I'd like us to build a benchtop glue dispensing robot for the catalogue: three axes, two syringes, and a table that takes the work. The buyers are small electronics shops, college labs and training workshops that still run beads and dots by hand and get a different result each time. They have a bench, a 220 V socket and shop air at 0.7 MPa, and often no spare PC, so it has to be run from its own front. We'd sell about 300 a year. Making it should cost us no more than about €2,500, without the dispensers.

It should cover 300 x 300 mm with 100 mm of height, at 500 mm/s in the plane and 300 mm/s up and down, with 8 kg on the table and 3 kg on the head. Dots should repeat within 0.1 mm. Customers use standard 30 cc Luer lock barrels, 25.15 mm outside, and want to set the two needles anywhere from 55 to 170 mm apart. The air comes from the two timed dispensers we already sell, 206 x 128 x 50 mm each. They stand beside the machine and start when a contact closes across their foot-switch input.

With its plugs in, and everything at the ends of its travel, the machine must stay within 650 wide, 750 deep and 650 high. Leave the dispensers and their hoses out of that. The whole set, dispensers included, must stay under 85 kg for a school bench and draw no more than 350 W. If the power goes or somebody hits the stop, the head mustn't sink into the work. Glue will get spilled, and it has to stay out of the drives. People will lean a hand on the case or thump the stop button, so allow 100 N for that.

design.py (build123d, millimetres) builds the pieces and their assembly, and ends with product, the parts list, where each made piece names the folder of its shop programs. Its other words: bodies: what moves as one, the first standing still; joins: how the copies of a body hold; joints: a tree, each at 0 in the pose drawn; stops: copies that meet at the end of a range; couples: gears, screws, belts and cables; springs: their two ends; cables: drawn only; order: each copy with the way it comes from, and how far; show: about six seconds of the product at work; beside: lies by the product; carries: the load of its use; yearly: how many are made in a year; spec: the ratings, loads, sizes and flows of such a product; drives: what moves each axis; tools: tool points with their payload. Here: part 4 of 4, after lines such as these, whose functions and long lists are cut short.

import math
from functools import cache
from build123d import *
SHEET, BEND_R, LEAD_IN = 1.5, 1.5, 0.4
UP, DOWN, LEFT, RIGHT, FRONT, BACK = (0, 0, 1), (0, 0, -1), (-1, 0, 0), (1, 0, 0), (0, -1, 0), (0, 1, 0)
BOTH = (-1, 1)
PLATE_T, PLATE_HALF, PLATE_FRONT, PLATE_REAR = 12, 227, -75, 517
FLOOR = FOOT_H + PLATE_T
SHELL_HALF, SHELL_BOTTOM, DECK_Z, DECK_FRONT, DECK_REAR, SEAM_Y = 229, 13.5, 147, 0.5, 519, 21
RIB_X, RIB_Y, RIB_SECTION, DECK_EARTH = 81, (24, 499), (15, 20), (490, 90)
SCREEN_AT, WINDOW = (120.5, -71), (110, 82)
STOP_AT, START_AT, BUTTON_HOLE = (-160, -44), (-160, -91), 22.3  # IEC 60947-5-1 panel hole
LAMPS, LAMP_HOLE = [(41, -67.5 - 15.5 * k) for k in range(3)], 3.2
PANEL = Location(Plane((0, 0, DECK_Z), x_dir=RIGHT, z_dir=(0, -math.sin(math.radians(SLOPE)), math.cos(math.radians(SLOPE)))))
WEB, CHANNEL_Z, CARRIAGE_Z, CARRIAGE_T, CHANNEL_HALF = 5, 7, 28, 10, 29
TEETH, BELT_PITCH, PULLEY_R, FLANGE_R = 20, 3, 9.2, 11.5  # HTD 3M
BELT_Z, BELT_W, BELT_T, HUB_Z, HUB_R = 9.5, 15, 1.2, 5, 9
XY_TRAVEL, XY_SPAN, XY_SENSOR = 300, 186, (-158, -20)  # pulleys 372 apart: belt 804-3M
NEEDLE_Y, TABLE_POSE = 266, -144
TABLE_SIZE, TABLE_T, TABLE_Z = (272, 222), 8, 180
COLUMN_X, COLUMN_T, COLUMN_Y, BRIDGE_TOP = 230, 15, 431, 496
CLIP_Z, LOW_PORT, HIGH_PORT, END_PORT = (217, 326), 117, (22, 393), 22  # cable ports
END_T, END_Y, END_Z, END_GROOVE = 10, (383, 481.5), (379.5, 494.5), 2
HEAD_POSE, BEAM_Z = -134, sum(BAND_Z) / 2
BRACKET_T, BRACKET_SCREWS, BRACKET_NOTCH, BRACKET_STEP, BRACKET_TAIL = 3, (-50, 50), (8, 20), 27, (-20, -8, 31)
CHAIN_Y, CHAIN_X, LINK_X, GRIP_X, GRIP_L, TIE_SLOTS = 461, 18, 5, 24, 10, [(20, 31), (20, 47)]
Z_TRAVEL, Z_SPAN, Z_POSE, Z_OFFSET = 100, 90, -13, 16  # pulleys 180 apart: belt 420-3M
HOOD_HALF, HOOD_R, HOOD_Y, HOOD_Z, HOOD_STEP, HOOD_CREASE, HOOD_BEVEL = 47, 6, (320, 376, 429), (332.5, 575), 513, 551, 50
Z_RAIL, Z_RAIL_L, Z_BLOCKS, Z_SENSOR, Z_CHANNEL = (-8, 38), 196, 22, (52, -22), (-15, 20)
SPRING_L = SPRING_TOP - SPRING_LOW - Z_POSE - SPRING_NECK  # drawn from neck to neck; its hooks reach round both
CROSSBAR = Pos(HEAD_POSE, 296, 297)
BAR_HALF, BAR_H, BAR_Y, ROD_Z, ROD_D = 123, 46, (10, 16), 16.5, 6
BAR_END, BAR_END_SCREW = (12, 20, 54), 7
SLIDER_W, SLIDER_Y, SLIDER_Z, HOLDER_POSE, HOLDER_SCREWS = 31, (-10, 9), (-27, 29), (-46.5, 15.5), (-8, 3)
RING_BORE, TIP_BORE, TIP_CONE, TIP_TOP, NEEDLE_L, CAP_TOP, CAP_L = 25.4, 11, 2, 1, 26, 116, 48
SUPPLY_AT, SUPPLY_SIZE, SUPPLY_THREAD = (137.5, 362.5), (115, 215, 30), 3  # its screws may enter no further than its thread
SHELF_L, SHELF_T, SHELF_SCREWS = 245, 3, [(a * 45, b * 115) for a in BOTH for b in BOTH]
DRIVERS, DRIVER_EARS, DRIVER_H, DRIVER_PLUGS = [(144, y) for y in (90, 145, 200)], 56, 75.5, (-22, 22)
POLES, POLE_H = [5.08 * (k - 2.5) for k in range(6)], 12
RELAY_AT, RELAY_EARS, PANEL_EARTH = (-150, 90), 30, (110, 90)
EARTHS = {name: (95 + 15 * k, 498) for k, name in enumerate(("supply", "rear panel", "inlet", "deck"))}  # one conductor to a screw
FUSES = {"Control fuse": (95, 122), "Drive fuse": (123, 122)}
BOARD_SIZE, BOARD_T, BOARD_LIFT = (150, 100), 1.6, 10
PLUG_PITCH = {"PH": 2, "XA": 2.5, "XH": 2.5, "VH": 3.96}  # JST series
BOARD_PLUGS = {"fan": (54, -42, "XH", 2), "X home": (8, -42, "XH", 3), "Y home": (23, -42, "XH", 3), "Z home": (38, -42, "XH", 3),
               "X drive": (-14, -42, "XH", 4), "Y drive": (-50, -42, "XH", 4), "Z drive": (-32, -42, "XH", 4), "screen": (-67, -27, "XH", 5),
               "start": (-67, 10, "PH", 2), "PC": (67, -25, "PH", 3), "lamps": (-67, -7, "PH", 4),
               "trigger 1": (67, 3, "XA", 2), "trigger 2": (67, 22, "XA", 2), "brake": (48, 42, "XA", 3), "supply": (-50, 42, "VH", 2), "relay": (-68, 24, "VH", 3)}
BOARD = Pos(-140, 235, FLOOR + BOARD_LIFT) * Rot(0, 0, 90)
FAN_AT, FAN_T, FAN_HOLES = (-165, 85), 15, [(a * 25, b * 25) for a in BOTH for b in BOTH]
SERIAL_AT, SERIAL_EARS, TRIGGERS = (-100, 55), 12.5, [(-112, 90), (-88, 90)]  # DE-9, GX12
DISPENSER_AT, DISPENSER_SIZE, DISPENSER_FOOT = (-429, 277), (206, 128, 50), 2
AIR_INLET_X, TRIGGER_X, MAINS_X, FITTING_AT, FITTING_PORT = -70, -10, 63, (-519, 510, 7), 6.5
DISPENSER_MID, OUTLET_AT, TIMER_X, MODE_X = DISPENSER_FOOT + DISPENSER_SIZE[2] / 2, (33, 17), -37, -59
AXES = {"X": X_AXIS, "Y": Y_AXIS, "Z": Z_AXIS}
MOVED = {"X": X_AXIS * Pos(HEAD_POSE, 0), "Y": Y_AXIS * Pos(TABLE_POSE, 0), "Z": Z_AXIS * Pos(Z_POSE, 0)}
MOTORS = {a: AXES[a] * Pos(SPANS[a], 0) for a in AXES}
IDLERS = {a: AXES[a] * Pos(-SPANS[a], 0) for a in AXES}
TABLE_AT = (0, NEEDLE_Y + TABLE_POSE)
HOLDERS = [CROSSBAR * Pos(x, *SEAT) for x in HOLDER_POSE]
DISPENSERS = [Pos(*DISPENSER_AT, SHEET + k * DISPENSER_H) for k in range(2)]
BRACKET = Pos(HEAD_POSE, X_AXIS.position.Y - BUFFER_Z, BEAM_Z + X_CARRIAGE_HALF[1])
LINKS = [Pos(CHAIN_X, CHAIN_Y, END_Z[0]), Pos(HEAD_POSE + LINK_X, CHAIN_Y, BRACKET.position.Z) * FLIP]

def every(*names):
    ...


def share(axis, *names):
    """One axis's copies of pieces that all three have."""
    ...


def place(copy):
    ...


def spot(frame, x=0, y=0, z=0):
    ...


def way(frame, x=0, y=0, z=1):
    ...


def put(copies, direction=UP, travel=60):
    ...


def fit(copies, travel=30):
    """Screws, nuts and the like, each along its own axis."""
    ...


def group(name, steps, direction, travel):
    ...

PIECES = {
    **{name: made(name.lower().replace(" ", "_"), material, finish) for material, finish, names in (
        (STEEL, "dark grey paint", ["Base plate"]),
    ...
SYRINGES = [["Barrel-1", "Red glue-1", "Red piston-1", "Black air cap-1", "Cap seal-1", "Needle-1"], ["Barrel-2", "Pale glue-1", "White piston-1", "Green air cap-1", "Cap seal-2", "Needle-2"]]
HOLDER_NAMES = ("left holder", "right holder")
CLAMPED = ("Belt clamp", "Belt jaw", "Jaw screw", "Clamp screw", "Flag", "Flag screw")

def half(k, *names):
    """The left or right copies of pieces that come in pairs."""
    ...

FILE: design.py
# Screws on the moving bodies go in with medium thread lock.
BODIES = {
    "frame": ["Base plate-1"],
    "table": every("Y block", "Y block screw", "Y carriage", "Saddle", "Saddle screw", "Saddle dowel", "Table", "Table screw", "Paper") + share("Y", *CLAMPED),
    "carriage": every("X block", "X block screw", "X carriage", "Z dowel", "Chain bracket", "Chain bracket screw", "Z plate", "Z plate screw", "Z rail", "Z rail screw", "Z motor stator", "Z belt",
                      "Long spring post", "Balance spring", "Hood", "Hood back", "Hood cap", "Hood screw", "Hood floor", "Hood floor screw", "Stop block", "Stop block screw",
                      "Z brake", "Brake screw", "Brake plug", "Cable grip", "Cable grip screw", "Cable guard", "Cable guard screw")
    + share("X", *CLAMPED) + share("Z", "Motor screw", "Motor plug", "Tensioner", "Jack screw", "Idler pin", "Idler nut", "Idler washer", "Idler screw", "Idler bearing inner ring", "Home sensor", "Sensor screw", "Sensor plug")
    + half(1, "Chain end", "Chain end screw", "Buffer") + ["Spring post screw-1"],
    "slide": every("Z block", "Z block screw", "Z slide", "Short spring post", "Crossbar angle", "Angle screw", "Crossbar", "Crossbar screw", "Rod block", "Rod block screw", "Rod", "Rod set screw")
    + share("Z", *CLAMPED) + ["Spring post screw-2"],
    **{name: half(k, "Slider", "Slider bush", "Slider set screw", "Syringe holder", "Holder screw", "Barrel thumb screw", "Tip thumb screw") + SYRINGES[k] for k, name in enumerate(HOLDER_NAMES)},
    **{f"{a} rotor": every(f"{a} motor rotor") + share(a, "Pulley", "Pulley set screw") + every("Z brake disc") * (a == "Z") for a in AXES},
    **{f"{a} idler": share(a, "Idler", "Idler bearing outer ring") for a in AXES},
}

CARRIER, RIDER = {"X": "frame", "Y": "frame", "Z": "carriage"}, {"X": "carriage", "Y": "table", "Z": "slide"}
RANGES = {a: [s * travel / 2 - pose for s in BOTH] for a, travel, pose in (("X", XY_TRAVEL, HEAD_POSE), ("Y", XY_TRAVEL, TABLE_POSE), ("Z", Z_TRAVEL, Z_POSE))}
HOLDER_END, HOLDER_GAP = BAR_HALF - BAR_END[0] - SLIDER_W / 2, HOLDER_POSE[1] - HOLDER_POSE[0] - CAP_L
HOLDER_RANGES = [[-HOLDER_END - HOLDER_POSE[0], HOLDER_GAP], [-HOLDER_GAP, HOLDER_END - HOLDER_POSE[1]]]
DEGREES_A_MM = 360 / (TEETH * BELT_PITCH)

JOINTS = [
    *[{"name": a, "type": "slide", "on": CARRIER[a], "moves": RIDER[a], "at": spot(MOVED[a], y=Z_RAIL[1] * (a == "Z"), z=CARRIAGE_Z), "axis": way(AXES[a], 1, 0, 0), "range": RANGES[a]} for a in AXES],
    *[{"name": f"{a} {wheel}", "type": "hinge", "on": CARRIER[a], "moves": f"{a} {wheel}", "at": spot(at[a], z=BELT_Z + BELT_W / 2), "axis": way(AXES[a])} for a in AXES for wheel, at in (("rotor", MOTORS), ("idler", IDLERS))],
    *[{"name": name, "type": "slide", "on": "slide", "moves": name, "at": spot(CROSSBAR, HOLDER_POSE[k]), "axis": list(RIGHT), "range": HOLDER_RANGES[k], "holds_by": [f"Slider set screw-{k + 1}", "Crossbar-1"]}
      for k, name in enumerate(HOLDER_NAMES)],
]


def drive_steps(a, brake=()):
    """Motor, idler, belt with its clamp, and home sensor, on the axis's plate."""
    out, back = way(AXES[a]), way(AXES[a], z=-1)
    inner, outer = share(a, "Idler bearing inner ring"), share(a, "Idler bearing outer ring")
    return [
        *group(f"{a} motor", [put(every(f"{a} motor stator", f"{a} motor rotor")), put(share(a, "Pulley"), out), *fit(share(a, "Pulley set screw")), *brake], back, 40), *fit(share(a, "Motor screw"), 20),
        put(share(a, "Tensioner"), out), *fit(share(a, "Jack screw")), put(share(a, "Idler pin"), out), *fit(share(a, "Idler nut")),
        *group(f"{a} idler", [put(share(a, "Idler")), *[put(list(rings), out) for rings in zip(inner, outer)]], out, 40), *fit(share(a, "Idler washer")), *fit(share(a, "Idler screw")),
        # The endless belt is looped round the pulley and goes on with the idler, simplified. The jack screw then draws each run to 40 N on Y, 30 on X and 25 on Z, which the motors' shafts bear, and the idler's nut locks it.
        # That nut runs free until it seats, so that the pin stands still on its foot; it takes medium thread lock and 3 N m.
        {"put": every(f"{a} belt"), "in_place": "wound"},
        put(share(a, "Belt clamp"), out), put(share(a, "Belt jaw"), out), *fit(share(a, "Jaw screw"), 12),
        put(share(a, "Home sensor"), out), *fit(share(a, "Sensor screw")), *fit(share(a, "Motor plug", "Sensor plug"), 10),
    ]


def carriage_steps(a, plate, more=(), end=-1):
    """Rails, their blocks slid on from that end, and the carriage."""
    out, blocks = way(AXES[a]), every(f"{a} block")
    return [put(every(f"{a} rail"), out), *fit(every(f"{a} rail screw")), *[put(blocks[k::2], way(AXES[a], end, 0, 0), 180) for k in (0, 1)[::end]],
            *group(plate, [put(every(plate)), put(share(a, "Flag"), way(place(share(a, "Flag screw")[0]))), *fit(share(a, "Flag screw")), *more], out, 40),
            *fit(every(f"{a} block screw") + share(a, "Clamp screw"))]


def z_stop_steps(k):
    return [*group(f"Z stop {k + 1}", [put(half(k, "Stop block")), *fit([half(1, "Buffer")[k]])], FRONT, 40), *fit(half(k, "Stop block screw"), 20)]


def led(name, steps, *path):
    """A group that comes in by several straight moves."""
    return [{"group": name, "steps": steps}, {"put": ["@" + name], "path": [list(move) for move in path]}]


NORMAL, INWARD = way(PANEL), way(PANEL, z=-1)
DISPENSER_PARTS = ("Dispenser case", "Power rocker", "Dispenser knob", "Regulator knob", "Gauge rim", "Gauge dial", "Gauge hand", "Air outlet")
ORDER = [
    put("Base plate-1"), *fit(every("Foot")), *fit(every("Base dowel", "Post stud")), put(every("Bed support", "Deck post", "Column block")), *fit(every("Support screw", "Column block screw"), 90),
    *fit(every("Column dowel", "Bed dowel")),
    *group("Y axis", [put("Y bed-1"), *drive_steps("Y")], UP, 120), *fit(every("Bed screw")), *carriage_steps("Y", "Y carriage", fit(every("Saddle dowel"))),
    *[step for k in range(2) for step in group(f"Y stop {k + 1}", [put(half(k, "Y stop bar")), *fit(half(k, "Y buffer"))], UP, 40)], *fit(every("Y stop screw")),
    *group("supply", [put("Power supply-1"), put("Supply shelf-1", DOWN), *fit(every("Supply screw"))], UP, 100), put(every("Stepper driver", "Driver plug"), UP, 100), put(["Stop relay-1", *every("Earth tag")[2:]]),
    *fit(every("Shelf screw", "Unit screw", "Earth screw", "Board pillar")), put("Motion board-1"), *fit(every("Board screw")),
    *group("rear panel", [put("Rear panel-1"), *fit(every("Rear panel nut", "Inlet nut")), put(every("Mains inlet", "Trigger socket", *FUSES), BACK), put(every("Fan", "Serial socket") + ["Earth tag-1"], FRONT),
                          *fit(every("Inlet screw", "Fan screw", "Jack post", "Trigger socket nut", "Fuse nut") + ["Panel earth screw-1"], 40), *fit(every("Fan nut") + ["Panel earth nut-1"])], BACK, 80), *fit(every("Rear panel screw")),
    *group("console", [put("Console skirt-1"), put(every("Console lug"), BACK, 110), *group("panel", [put("Console panel-1"), *fit(every("Console nut")), put(every("Screen standoff"), NORMAL)], NORMAL, 60),
                       put("Overlay-1", NORMAL), put(every("Touch screen", "Screen board"), INWARD, 12), *fit(every("Screen screw"), 10), put(every("Lamp"), INWARD, 12),
                       put(every("Stop button", "Stop button cap"), NORMAL), put(every("Start button", "Start button cap"), NORMAL), *fit(every("Button nut"), 45)], FRONT, 140), *fit(every("Console screw")),
    # The bridge is stacked from left to right on its dowels, so nothing has to enter a closed gap.
    put("Column-1", LEFT), *fit(half(0, "Column foot screw")),
    *led("X axis", [put("Beam-1"), *drive_steps("X"), *carriage_steps("X", "X carriage", fit(every("Z dowel"))), put("Left end plate-1", LEFT), put("Right end plate-1", RIGHT), *fit(every("Beam screw", "Head dowel")),
                    *fit(half(0, "Buffer"), 10),
                    *group("chain bracket", [put("Chain bracket-1"), put(["Chain end-2", "Cable grip-1"], DOWN), *fit(half(1, "Chain end screw") + every("Cable grip screw"))], UP, 40), *fit(every("Chain bracket screw"))],
         (20, 0, 0), (0, 0, 140)),
    *fit(half(0, "Column head screw")), put("Column-2", RIGHT), *fit(half(1, "Column foot screw", "Column head screw")), put(every("Cable clip"), RIGHT), *fit(every("Clip screw")),
    *group("tray", [put("Bottom cover-1"), put("Chain end-1"), *fit(half(0, "Chain end screw"))], DOWN, 40), *fit(every("Bottom cover screw")), put("Band-1", FRONT), *fit(every("Band screw")),
    # The harness is now laid and plugged in at the board and the drivers, while the base is still open.
    # The deck's earth lead goes on its stud from behind, while the deck is still held up; its tag is listed with the deck
    *led("deck", [put("Deck-1"), put(every("Deck rib"), DOWN), *fit(every("Hatch nut")), put(every("Strip post")), *fit(every("Strip post screw") + ["Panel earth screw-2"]), *fit(["Earth tag-2"]), *fit(["Panel earth nut-2"])],
         (0, 0, 135), (0, 540, 0)), *fit(every("Deck screw")),
    put("Saddle-1"), *fit(every("Saddle screw")), put("Cover strip-1"), *fit(every("Strip screw")), put("Table-1"), *fit(every("Table screw")),
    *group("Z axis", [put("Z plate-1"), *drive_steps("Z", [put(every("Z brake", "Z brake disc"), BACK), *fit(every("Brake screw"), 40), *fit(every("Brake plug"), 10)]), *z_stop_steps(0)], FRONT, 120), *fit(every("Z plate screw")),
    put("Cable guard-1", BACK, 30), *fit(every("Cable guard screw")),
    # The blocks go on from above, and rest on the lower stop.
    *carriage_steps("Z", "Z slide", [put("Short spring post-1", FRONT), *fit(["Spring post screw-2"])], end=1), *z_stop_steps(1), put("Long spring post-1", FRONT), *fit(["Spring post screw-1"]), put("Balance spring-1", FRONT),
    {"put": ["Top cover-1"], "path": [[0, 0, 11], [0, 130, 0]]}, *fit(every("Top cover screw")),
    *[step for k, side in enumerate((LEFT, RIGHT)) for step in group(f"column cover {k + 1}", [put(half(k, "Column cover")), put(half(k, "Column cap"))], side, 40)], *fit(every("Column cover screw")),
    put("Hatch-1", RIGHT), *fit(every("Hatch screw")),
    put("Hood floor-1", DOWN, 90), *fit(every("Hood floor screw")), put("Crossbar angle-1", FRONT), *fit(every("Angle screw")),
    *group("hood", [put("Hood-1"), put("Hood back-1", BACK, 100), put("Hood cap-1")], UP, 250), *fit(every("Hood screw")),
    put("Crossbar-1", FRONT), *fit(every("Crossbar screw")),
    *group("rods", [put("Rod block-1"), put(every("Rod"), RIGHT), *[step for k in range(2) for step in group(f"slider {k + 1}", [put(half(k, "Slider")), *fit(half(k, "Slider bush"))], RIGHT, 220)],
                    put("Rod block-2", RIGHT), *fit(every("Rod set screw"))], FRONT, 40), *fit(every("Rod block screw", "Slider set screw")),
    put(every("Syringe holder"), FRONT), *fit(every("Holder screw")), *[put(syringe, UP, 110) for syringe in SYRINGES], *fit(every("Barrel thumb screw", "Tip thumb screw")),
    put("Paper-1"), put("Spare paper-1", LEFT, 200), put("Cord socket-1", BACK), put(every("Wall plug", "Air fitting", "Dispenser tray")),
    put(half(0, *DISPENSER_PARTS) + every("Grey dispenser face", "Mode rocker")), put(half(1, *DISPENSER_PARTS) + every("Black dispenser face", "Mode button")), put(every("Cord socket")[1:], BACK, 20),
]


def cable(d, finish, *corners, bend=None):
    """A cable along a polyline, its corners rounded to a little over three diameters, or to those of the bundle that it lies in. A corner is (x, y, z) on the frame, or (body, x, y, z)."""
    bodies = [c[0] if len(c) == 4 else "frame" for c in corners]
    points = [Vector(c[-3:]) for c in corners]
    ways = [(b - a).normalized() for a, b in zip(points, points[1:])]
    through = [(bodies[0], points[0], ways[0])]
    for body, p, a, b in zip(bodies[1:], points[1:], ways, ways[1:]):
        lead = 3.2 * (bend or d) * math.tan(math.radians(a.get_angle(b)) / 2)
        through += [(body, p - a * lead, a), (body, p + b * lead, b)]
    through.append((bodies[-1], points[-1], ways[-1]))
    through = [t for t, before in zip(through, [None, *through]) if not before or (t[1] - before[1]).dot(t[2]) > 1]
    return {"d": d, "finish": finish, "through": [[body, [round(v, 1) for v in p], [round(v, 3) for v in w]] for body, p, w in through]}


def hose(d, finish, *through):
    """A tube or cord that hangs free: (body, point, direction) along it."""
    return {"d": d, "finish": finish, "through": [[body, list(p), [round(v, 3) for v in Vector(w).normalized()]] for body, p, w in through]}


def pole_at(name, pole=None):
    """Where that pole of a header lies on the board, or its middle."""
    x, y, series, poles = BOARD_PLUGS[name]
    off = (pole - (poles + 1) / 2) * PLUG_PITCH[series] if pole else 0
    return (x, y + off) if abs(x) > 60 else (x + off, y)


def plug(name, z, pole=None):
    """From height z down into that plug of the board."""
    x, y, top = spot(BOARD, *pole_at(name, pole), BOARD_T)
    return (x, y, z), (x, y, top)


def terminal(k, z):
    """From height z down to the supply's terminal k: 0 to 2 +24 V, 3 to 5 0 V, 6 earth, 7 N, 8 L."""
    x, y = SUPPLY_AT[0] + 9.5 * (k - 4), SUPPLY_AT[1] + SUPPLY_SIZE[1] / 2 - 8.5
    return (x, y, z), (x, y, FLOOR + SHELF_T + 18)


def driver(axis, pole, z):
    """From height z down to a driver's pole: 0 to 5 signals, 6 for 0 V, 7 for 24 V, 8 to 11 motor."""
    x, y = DRIVERS["YZX".index(axis)]
    x += DRIVER_PLUGS[pole // 6] + POLES[pole % 6]
    return (x, y, z), (x, y, FLOOR + DRIVER_H + POLE_H)


def relay(x, y, z):
    return (RELAY_AT[0] + x, RELAY_AT[1] + y, z), (RELAY_AT[0] + x, RELAY_AT[1] + y, FLOOR + 52)


def fuse(name, side, y):
    """From y back to the holder's lower (-1) or upper (1) tag."""
    x, z = FUSES[name]
    return (x, y, z + 3 * side), (x, PLATE_REAR + SHEET - 34, z + 3 * side)


def earth(name, z):
    """From that earth screw's tag up to height z."""
    x, y = EARTHS[name]
    return (x, y - 4.4, FLOOR + 1.6), (x, y - 4.4, z)


def into(copy, reach, body="frame"):
    """From so far in front of a socket's floor, through its plug."""
    return [(body, *spot(place(copy), z=z)) for z in (reach, 0)]


def head(x, y, z):
    return "carriage", HEAD_POSE + x, y, z


def behind(at, *depths):
    """Points behind a place on the console."""
    return [tuple(spot(PANEL, *at, -depth)) for depth in depths]


def up_the_column(low, high, z):
    """Out through the right column's foot at y = low, up under its cover, and in through its head at y = high."""
    x = COLUMN_X + COLUMN_T + 3.5
    return (195, low, LOW_PORT + 2), (x, low, LOW_PORT + 2), (x, low, CLIP_Z[1] + 15), (x, high, 362), (x, high, z)


def through_the_chain(lane):
    """Along the tray, round the chain's loop, through the grip, over the bracket, down through the carriage's notch, under the lip and up the Z plate's duct."""
    y, low, high, over, duct = CHAIN_Y + lane, END_Z[0] + 7, BRACKET.position.Z - 7, BRACKET.position.Z + BRACKET_T + 2, HOOD_Y[1] - 2.2
    return ((150, y, low), (CHAIN_X + 40, y, low), (CHAIN_LOOP + 22, y, low), (CHAIN_LOOP, y, low + 26), head(CHAIN_LOOP - HEAD_POSE, y, high - 26), head(CHAIN_LOOP - HEAD_POSE + 22, y, high), head(50 + lane, y, high),
            head(50 + lane, 430 - lane, over), head(lane, 430 - lane, over), head(lane, 405, over), head(lane, duct, 458), head(lane, duct, DUCT_EXIT))


def air_tube(k, apex, fall, loop):
    """From a syringe's cap over the crossbar, down beside the base and over the bench to its dispenser."""
    x, y, z = spot(HOLDERS[k], z=CAP_TOP)
    outlet = spot(place(f"Air outlet-{2 - k}"), z=15)
    return hose(4, "clear", (HOLDER_NAMES[k], (x, y, z), UP), (HOLDER_NAMES[k], apex, (-1, 0.6 - 0.3 * k, 0)), ("slide", (-226 + 8 * k, 319, 340), (-0.3, 0, -1)), ("slide", (-238 + 5 * k, 320, 260), DOWN),
                *[("frame", p, w) for p, w in (fall, *loop)], ("frame", outlet, BACK))


CHAIN_LOOP, DUCT_EXIT, LANES = -195, 511, {"motor": -3.1, "brake": 0.4, "home": 3.4}
BLACK, GREY, RED, RETURN = "black rubber", "grey rubber", "red plastic", "black plastic"

# Supply rails
#   mains 110 or 220 V, 350 W: cord, inlet with 5 A fuse, switch and filter, to L and N of the supply; the inlet's earth, the supply, the rear panel and the deck each have their own screw in the base plate
#   24 V, 14.6 A, from the supply to two fuses in the rear panel, one behind the other, so that the brake closes whichever of them blows
#     drive fuse, 10 A: through one contact of the stop relay to the three drivers, 9 A at most; and to the control fuse
#     control fuse, 2 A: 0.4 A to the motion board, which feeds the screen, the fan and the home sensors behind a 1.1 A fuse; 0.4 A to the stop button and the relay's other contact
#   24 V switched, 0.3 A: the relay's coil lies in series with the stop button, and returns through the board; behind a 0.5 A fuse on the board, its second contact feeds the brake and both trigger relays' LEDs
#   5 V, 0.2 A, from the board's converter: controller, memory, RS-232 driver, the drivers' step, direction and enable inputs, lamps
# Motors X, Y, Z: 3 A a phase, each from its DM542 by a four-core cable. Home sensors X, Y, Z and the start button: inputs of the board. There are no encoders.
# Z brake, 0.28 A: from the switched rail, by a MOSFET of the board and a two-core cable. It closes with the stop button, when the controller sees the 24 V sink, and whenever the Z driver is off.
# Triggers 1 and 2: solid-state contacts of the board, 40 V 1 A of either polarity, through the GX12 sockets to the dispensers' foot-switch inputs.
# Air, 0.7 MPa: coupling plug, Y fitting, each dispenser's regulator and valve, 4 mm tube, cap, piston. Each dispenser has its own fused mains inlet.
CABLES = [
    *[cable(2.5, finish, (x, 478.5, 85), *terminal(k, 85)) for finish, x, k in (("brown plastic", 175.5, 8), ("blue plastic", 166, 7))],
    cable(2.5, "green plastic", *earth("inlet", 52), (EARTHS["inlet"][0], 468, 74), (156, 468, 74), (156, 478.5, 74)),
    cable(2.5, "green plastic", *earth("supply", 64), *terminal(6, 64)),
    cable(2.5, "green plastic", *earth("rear panel", PANEL_EARTH[1] - 4.4), (PANEL_EARTH[0], PLATE_REAR - 1.6, PANEL_EARTH[1] - 4.4)),
    # A loop beside the inlet lets the deck be lifted clear with its earth lead on
    cable(2.5, "green plastic", *earth("deck", 50), *[(190, y, z) for y, z in ((486, 50), (486, 128), (506, 128), (506, 40))], (210, DECK_EARTH[0], 40),
          *[(x, DECK_EARTH[0], DECK_EARTH[1] - 4.4) for x in (210, SHELL_HALF - SHEET - 1.6)]),
    cable(3, RED, *terminal(2, 90)[::-1], *fuse("Drive fuse", -1, 461.5)),
    cable(3, RED, *fuse("Drive fuse", 1, 470)[::-1], *fuse("Control fuse", -1, 470)),
    cable(2, RED, *fuse("Control fuse", 1, 450)[::-1], (90, 400, 75), (90, 349, 75), (-182, 349, 75), *plug("supply", 75, 1)),
    cable(2, RETURN, *terminal(3, 75)[::-1], (94, 351.5, 75), (-182, 351.5, 75), *plug("supply", 75, 2)),
    cable(3, RED, *fuse("Drive fuse", 1, 450)[::-1], (105, 410, 92), (105, 364, 92), (-120, 364, 92), (-120, 150, 108), *relay(18.5, 8, 108)),
    cable(2, RED, *fuse("Control fuse", 1, 470)[::-1], (86, 400, 86), (86, 358, 86), (-126, 358, 86), (-126, 150, 86), *relay(1.5, 8, 86)),
    *[cable(2, RED, *behind((STOP_AT[0] + 5 * s, STOP_AT[1]), 41.5, 62), (STOP_AT[0] + 5 * s, 62, 104), *relay(x, y, 104)) for s, x, y in ((-1, -17, -8), (1, -1.5, 8))],
    *[cable(2, finish, *relay(x, y, 92)[::-1], *plug("relay", 92, pole)) for finish, x, y, pole in ((RED, 0, -8, 1), (RETURN, -17, 8, 3))],
    *[cable(2.5, RED, *relay(x, -8, 96)[::-1], (-84, y, 96), (70, y, 90), (88, y, 122), *driver(a, 7, 122)) for a, x, y in (("Y", 19.5, 158), ("Z", 17, 164), ("X", 14.5, 170))],
    *[cable(2.5, RETURN, *terminal(k, z)[::-1], *driver(a, 6, z)) for a, k, z in (("Y", 5, 134), ("Z", 4, 130), ("X", 3, 126))],
    *[cable(4, GREY, *plug(f"{a} drive", 70)[::-1], (87, y, 70), (87, y, 126), *driver(a, 2, 126)) for a, y in (("Y", 185), ("Z", 203), ("X", 221))],
    cable(4, BLACK, *driver("Y", 9, 138)[::-1], (104, 238, 138), (66, 300, 66), (66, 452, 66), *into("Motor plug-2", 35)),
    cable(4, BLACK, *driver("X", 9, 126)[::-1], (171, 400, 119), *up_the_column(421, 446, 394), (190, 446, 394), (118, 472, 394), *into("Motor plug-1", 37)),
    cable(4, BLACK, *driver("Z", 10, 132)[::-1], (160, 412, 119), *up_the_column(440, 451, 391), *through_the_chain(LANES["motor"]), head(LANES["motor"], 400, DUCT_EXIT), head(-41, 419, DUCT_EXIT),
          *into("Motor plug-3", 25.8, "carriage")),
    cable(2.5, BLACK, *plug("brake", 68)[::-1], (-150, 326, 68), (86, 342, 68), (146, 424, 119), *up_the_column(448, 455.5, 390), *through_the_chain(LANES["brake"]), head(LANES["brake"], 415, DUCT_EXIT),
          head(-33.5, 432, DUCT_EXIT), *into("Brake plug-1", 25, "carriage"), bend=4),
    cable(3, GREY, *plug("Y home", 80)[::-1], (-70, 246, 80), (-70, NEEDLE_Y + XY_SENSOR[0], 80), *into("Sensor plug-2", 24)),
    cable(3, GREY, *plug("X home", 62)[::-1], (-72, 300, 62), (90, 320, 84), (150, 420, 119), *up_the_column(444.5, 453, 399), (212, 453, 399), (140, 447, 399), (100, 447, 412), *into("Sensor plug-1", 23)),
    cable(3, GREY, *plug("Z home", 56)[::-1], (-72, 316, 56), (84, 334, 80), (142, 428, 119), *up_the_column(451.5, 459, 393), *through_the_chain(LANES["home"]), head(LANES["home"], 402, DUCT_EXIT),
          *into("Sensor plug-3", 35, "carriage"), bend=4),
    hose(12, "black plastic", ("frame", (CHAIN_X, CHAIN_Y, END_Z[0] + 7), LEFT), ("frame", (CHAIN_LOOP + 45, CHAIN_Y, END_Z[0] + 7), LEFT), ("carriage", (CHAIN_LOOP, CHAIN_Y, BEAM_Z), UP),
         *[("carriage", spot(LINKS[1], x, z=7), RIGHT) for x in (20, 0)]),
    cable(4, GREY, *behind((SCREEN_AT[0] - 62, SCREEN_AT[1]), 16, 40), (-80, 14, 62), (-90, 130, 62), *plug("screen", 62)),
    *[cable(1.2, finish, *behind((x + dx, y), 6.5, 22), (-70 + dx, 20 - 5 * k, 54 + dx), (-96 - 3 * k + dx, 128, 54 + dx), *plug("lamps", 54 + dx, pole))
      for k, (x, y) in enumerate(LAMPS) for finish, dx, pole in (("red plastic", -1.25, 1), ("black plastic", 1.25, k + 2))],
    *[cable(1.4, finish, *behind((START_AT[0] + 5 * s, START_AT[1]), 41.5, 52), (-200 + s, 40, 40), (-200 + s, 130, 52), *plug("start", 52, pole)) for finish, s, pole in (("black plastic", -1, 2), ("blue plastic", 1, 1))],
    *[cable(1.6, finish, (FAN_AT[0] + 28 - s, 502, FAN_AT[1] - 12), (FAN_AT[0] + 28 - s, 400, 62), *plug("fan", 62, pole)) for finish, s, pole in (("red plastic", -1, 1), ("black plastic", 1, 2))],
    cable(4, GREY, (SERIAL_AT[0], 505, SERIAL_AT[1]), (SERIAL_AT[0], 400, SERIAL_AT[1]), *plug("PC", SERIAL_AT[1])),
    *[cable(3, BLACK, (x, 504.5, z), (x, 440, z), (-140 - 20 * k, 390, 50), *plug(f"trigger {k + 1}", 50)) for k, (x, z) in enumerate(TRIGGERS)],
    *[hose(4, BLACK, ("frame", (x, 548.5, z), BACK), ("frame", (x - 70, 600 + 8 * k, 25), (-1, 0, -0.5)), ("frame", (-345, 600 + 8 * k, 4), (-1, -0.3, 0)), ("frame", (-420, 530 + 8 * k, 6), (-1, -2.5, 0)),
           ("frame", spot(DISPENSERS[k], TRIGGER_X, DISPENSER_SIZE[1] + 20, DISPENSER_MID), FRONT)) for k, (x, z) in enumerate(TRIGGERS)],
    hose(7, BLACK, ("frame", spot(place("Cord socket-1"), z=42), BACK), ("frame", (209, 592, 130), (0.5, 0, 1)), ("frame", (277, 600, 163), RIGHT), ("frame", (370, 610, 90), (0.3, 0, -1)),
         ("frame", (350, 620, 12), (-1, 0, -0.2)), ("frame", spot(place("Wall plug-1"), z=9), LEFT)),
    *[hose(6, BLACK, ("frame", spot(place(f"Cord socket-{k + 2}"), z=42), BACK), *[("frame", p, w) for p, w in arch], ("frame", spot(place(f"Wall plug-{k + 2}"), z=9), BACK))
      for k, arch in enumerate(([], [((-404, 478, 88), (-1, 0, 0.3)), ((-462, 478, 100), LEFT), ((-490, 515, 55), (0.2, 0.4, -1))]))],
    *[hose(6, "white plastic", ("frame", spot(DISPENSERS[k], AIR_INLET_X, DISPENSER_SIZE[1] + 20, DISPENSER_MID), BACK), ("frame", spot(place("Air fitting-1"), s * FITTING_PORT), BACK)) for k, s in enumerate(BOTH)],
    air_tube(0, (-190, 296, 397), ((-245, 312, 85), (0, -0.2, -1)), [((-252, 220, 4), (0, -1, 0)), ((-305, 62, 3), (-1, -0.3, 0)), ((-400, 140, 8), (0, 1, 0.3))]),
    # A 0.9 m cap hose: the slack for the head's far corner lies in a wider loop on the bench
    air_tube(1, (-152, 287, 402), ((-286, 346, 125), (-0.1, 0, -1)), [((-262, 290, 12), (0.2, -1, -0.3)), ((-312, 120, 3), (-1, -0.3, 0)), ((-378, 185, 4), (-0.5, 1, 0))]),
]

product = {
    "name": "Benchtop glue dispensing gantry robot, three axes, two syringes",
    "yearly": 300,
    "pieces": PIECES,
    "bodies": BODIES,
    "joins": [
        ["Console panel-1", "Console skirt-1", "weld"], ["Hood cap-1", "Hood-1", "weld"], ["Hood back-1", "Hood-1", "weld"], ["Hood cap-1", "Hood back-1", "weld"], *[[f"Column cap-{k}", f"Column cover-{k}", "weld"] for k in (1, 2)],  # TIG, dressed flush
        *[[c, "Console skirt-1", "weld"] for c in every("Console lug")],
        *[[c, "Deck-1", "weld"] for c in every("Deck rib")],  # spot welds, 50 apart
        ["Overlay-1", "Console panel-1", "glue"], *[[c, "Console panel-1", "glue"] for c in every("Lamp")],
        *[[c, "Console panel-1", "press"] for c in every("Console nut", "Screen standoff")], *[[c, "Rear panel-1", "press"] for c in every("Rear panel nut", "Inlet nut")],
        *[[c, "Deck-1", "press"] for c in every("Hatch nut")],
        *[[c, seat, "press"] for name, seat in (("Base dowel", "Base plate-1"), ("Saddle dowel", "Y carriage-1"), ("Z dowel", "X carriage-1")) for c in every(name)],
        *[[c, seats[k], "press"] for name, seats in (("Bed dowel", every("Bed support")[::2]), ("Column dowel", every("Column block")), ("Head dowel", every("Left end plate", "Right end plate")), ("Slider bush", every("Slider")))
          for k in range(2) for c in half(k, name)],
        *[[c, share(a, "Idler")[0], "press"] for a in AXES for c in share(a, "Idler bearing outer ring")],
        # Plugs are held by their sprung contacts
        *[[c, unit, "press"] for c, unit in zip(every("Cord socket", "Motor plug", "Sensor plug", "Brake plug"), every("Mains inlet", "Dispenser case", *(f"{a} motor stator" for a in AXES), "Home sensor", "Z brake"))],
        ["Paper-1", "Table-1", "rests"], ["Spare paper-1", "Deck-1", "rests"], ["Dispenser case-1", "Dispenser tray-1", "rests"], ["Dispenser case-2", "Dispenser case-1", "rests"],
    ],
    "joints": JOINTS,
    "stops": [{"joint": HOLDER_NAMES[k], "at": HOLDER_RANGES[k][end], "between": [f"Slider-{k + 1}", f"Rod block-{k + 1}"] if end == k else every("Black air cap", "Green air cap")} for k in range(2) for end in range(2)],
    "couples": [
        *[{"follows": f"{a} rotor", "drive": a, "ratio": -DEGREES_A_MM, "between": share(a, "Pulley", "Belt clamp"), "belt": f"{a} belt-1"} for a in AXES],
        *[{"follows": f"{a} idler", "drive": f"{a} rotor", "between": share(a, "Idler", "Pulley"), "belt": f"{a} belt-1"} for a in AXES],
    ],
    # Forces at a pitch radius of 9.55: peak from the holding torque, rated from what is left of it at speed. The Z brake holds 78 N, against 43 N of slide and payload.
    "drives": [{"joint": a, "by": every(f"{a} motor stator", f"{a} motor rotor"), "rated": rated, "peak": peak, "speed": speed, "brake": a == "Z"}
               for a, rated, peak, speed in (("X", 70, 130, 500), ("Y", 105, 195, 500), ("Z", 60, 94, 300))],
    # The head's 3 kg hang on the crossbar, and are placed at a needle's tip
    "tools": [{"on": "Needle-2", "at": spot(HOLDERS[1], z=-NEEDLE_L), "payload_kg": 3}, {"on": "Table-1", "at": [*TABLE_AT, TABLE_Z + TABLE_T], "payload_kg": 8}],
    "springs": [{"copy": "Balance spring-1", "from": ["slide", spot(place("Balance spring-1"))], "to": ["carriage", spot(place("Balance spring-1"), z=SPRING_L)]}],
    "cables": CABLES,
    "order": ORDER,
    "beside": every(*DISPENSER_PARTS, "Grey dispenser face", "Black dispenser face", "Mode rocker", "Mode button", "Dispenser tray", "Air fitting", "Wall plug") + every("Cord socket")[1:],
    "show": [{"move": move, "seconds": seconds} for move, seconds in (
        ({"X": 90, "Y": 90, "Z": 30}, 0.9), ({"Z": -36.5}, 0.6), ({"X": 240}, 0.9), ({"Y": 210}, 0.8), ({"X": 90}, 0.9), ({"Y": 90}, 0.8), ({"Z": 30}, 0.5), ({"X": 0, "Y": 0, "Z": 0}, 0.9))],
    "carries": [{"on": ["Table-1"], "newtons": 80}],
    "spec": {"grams": 73400, "volts": 220, "watts": 350},  # 70 kg net, and two dispensers of 1.7 kg
}
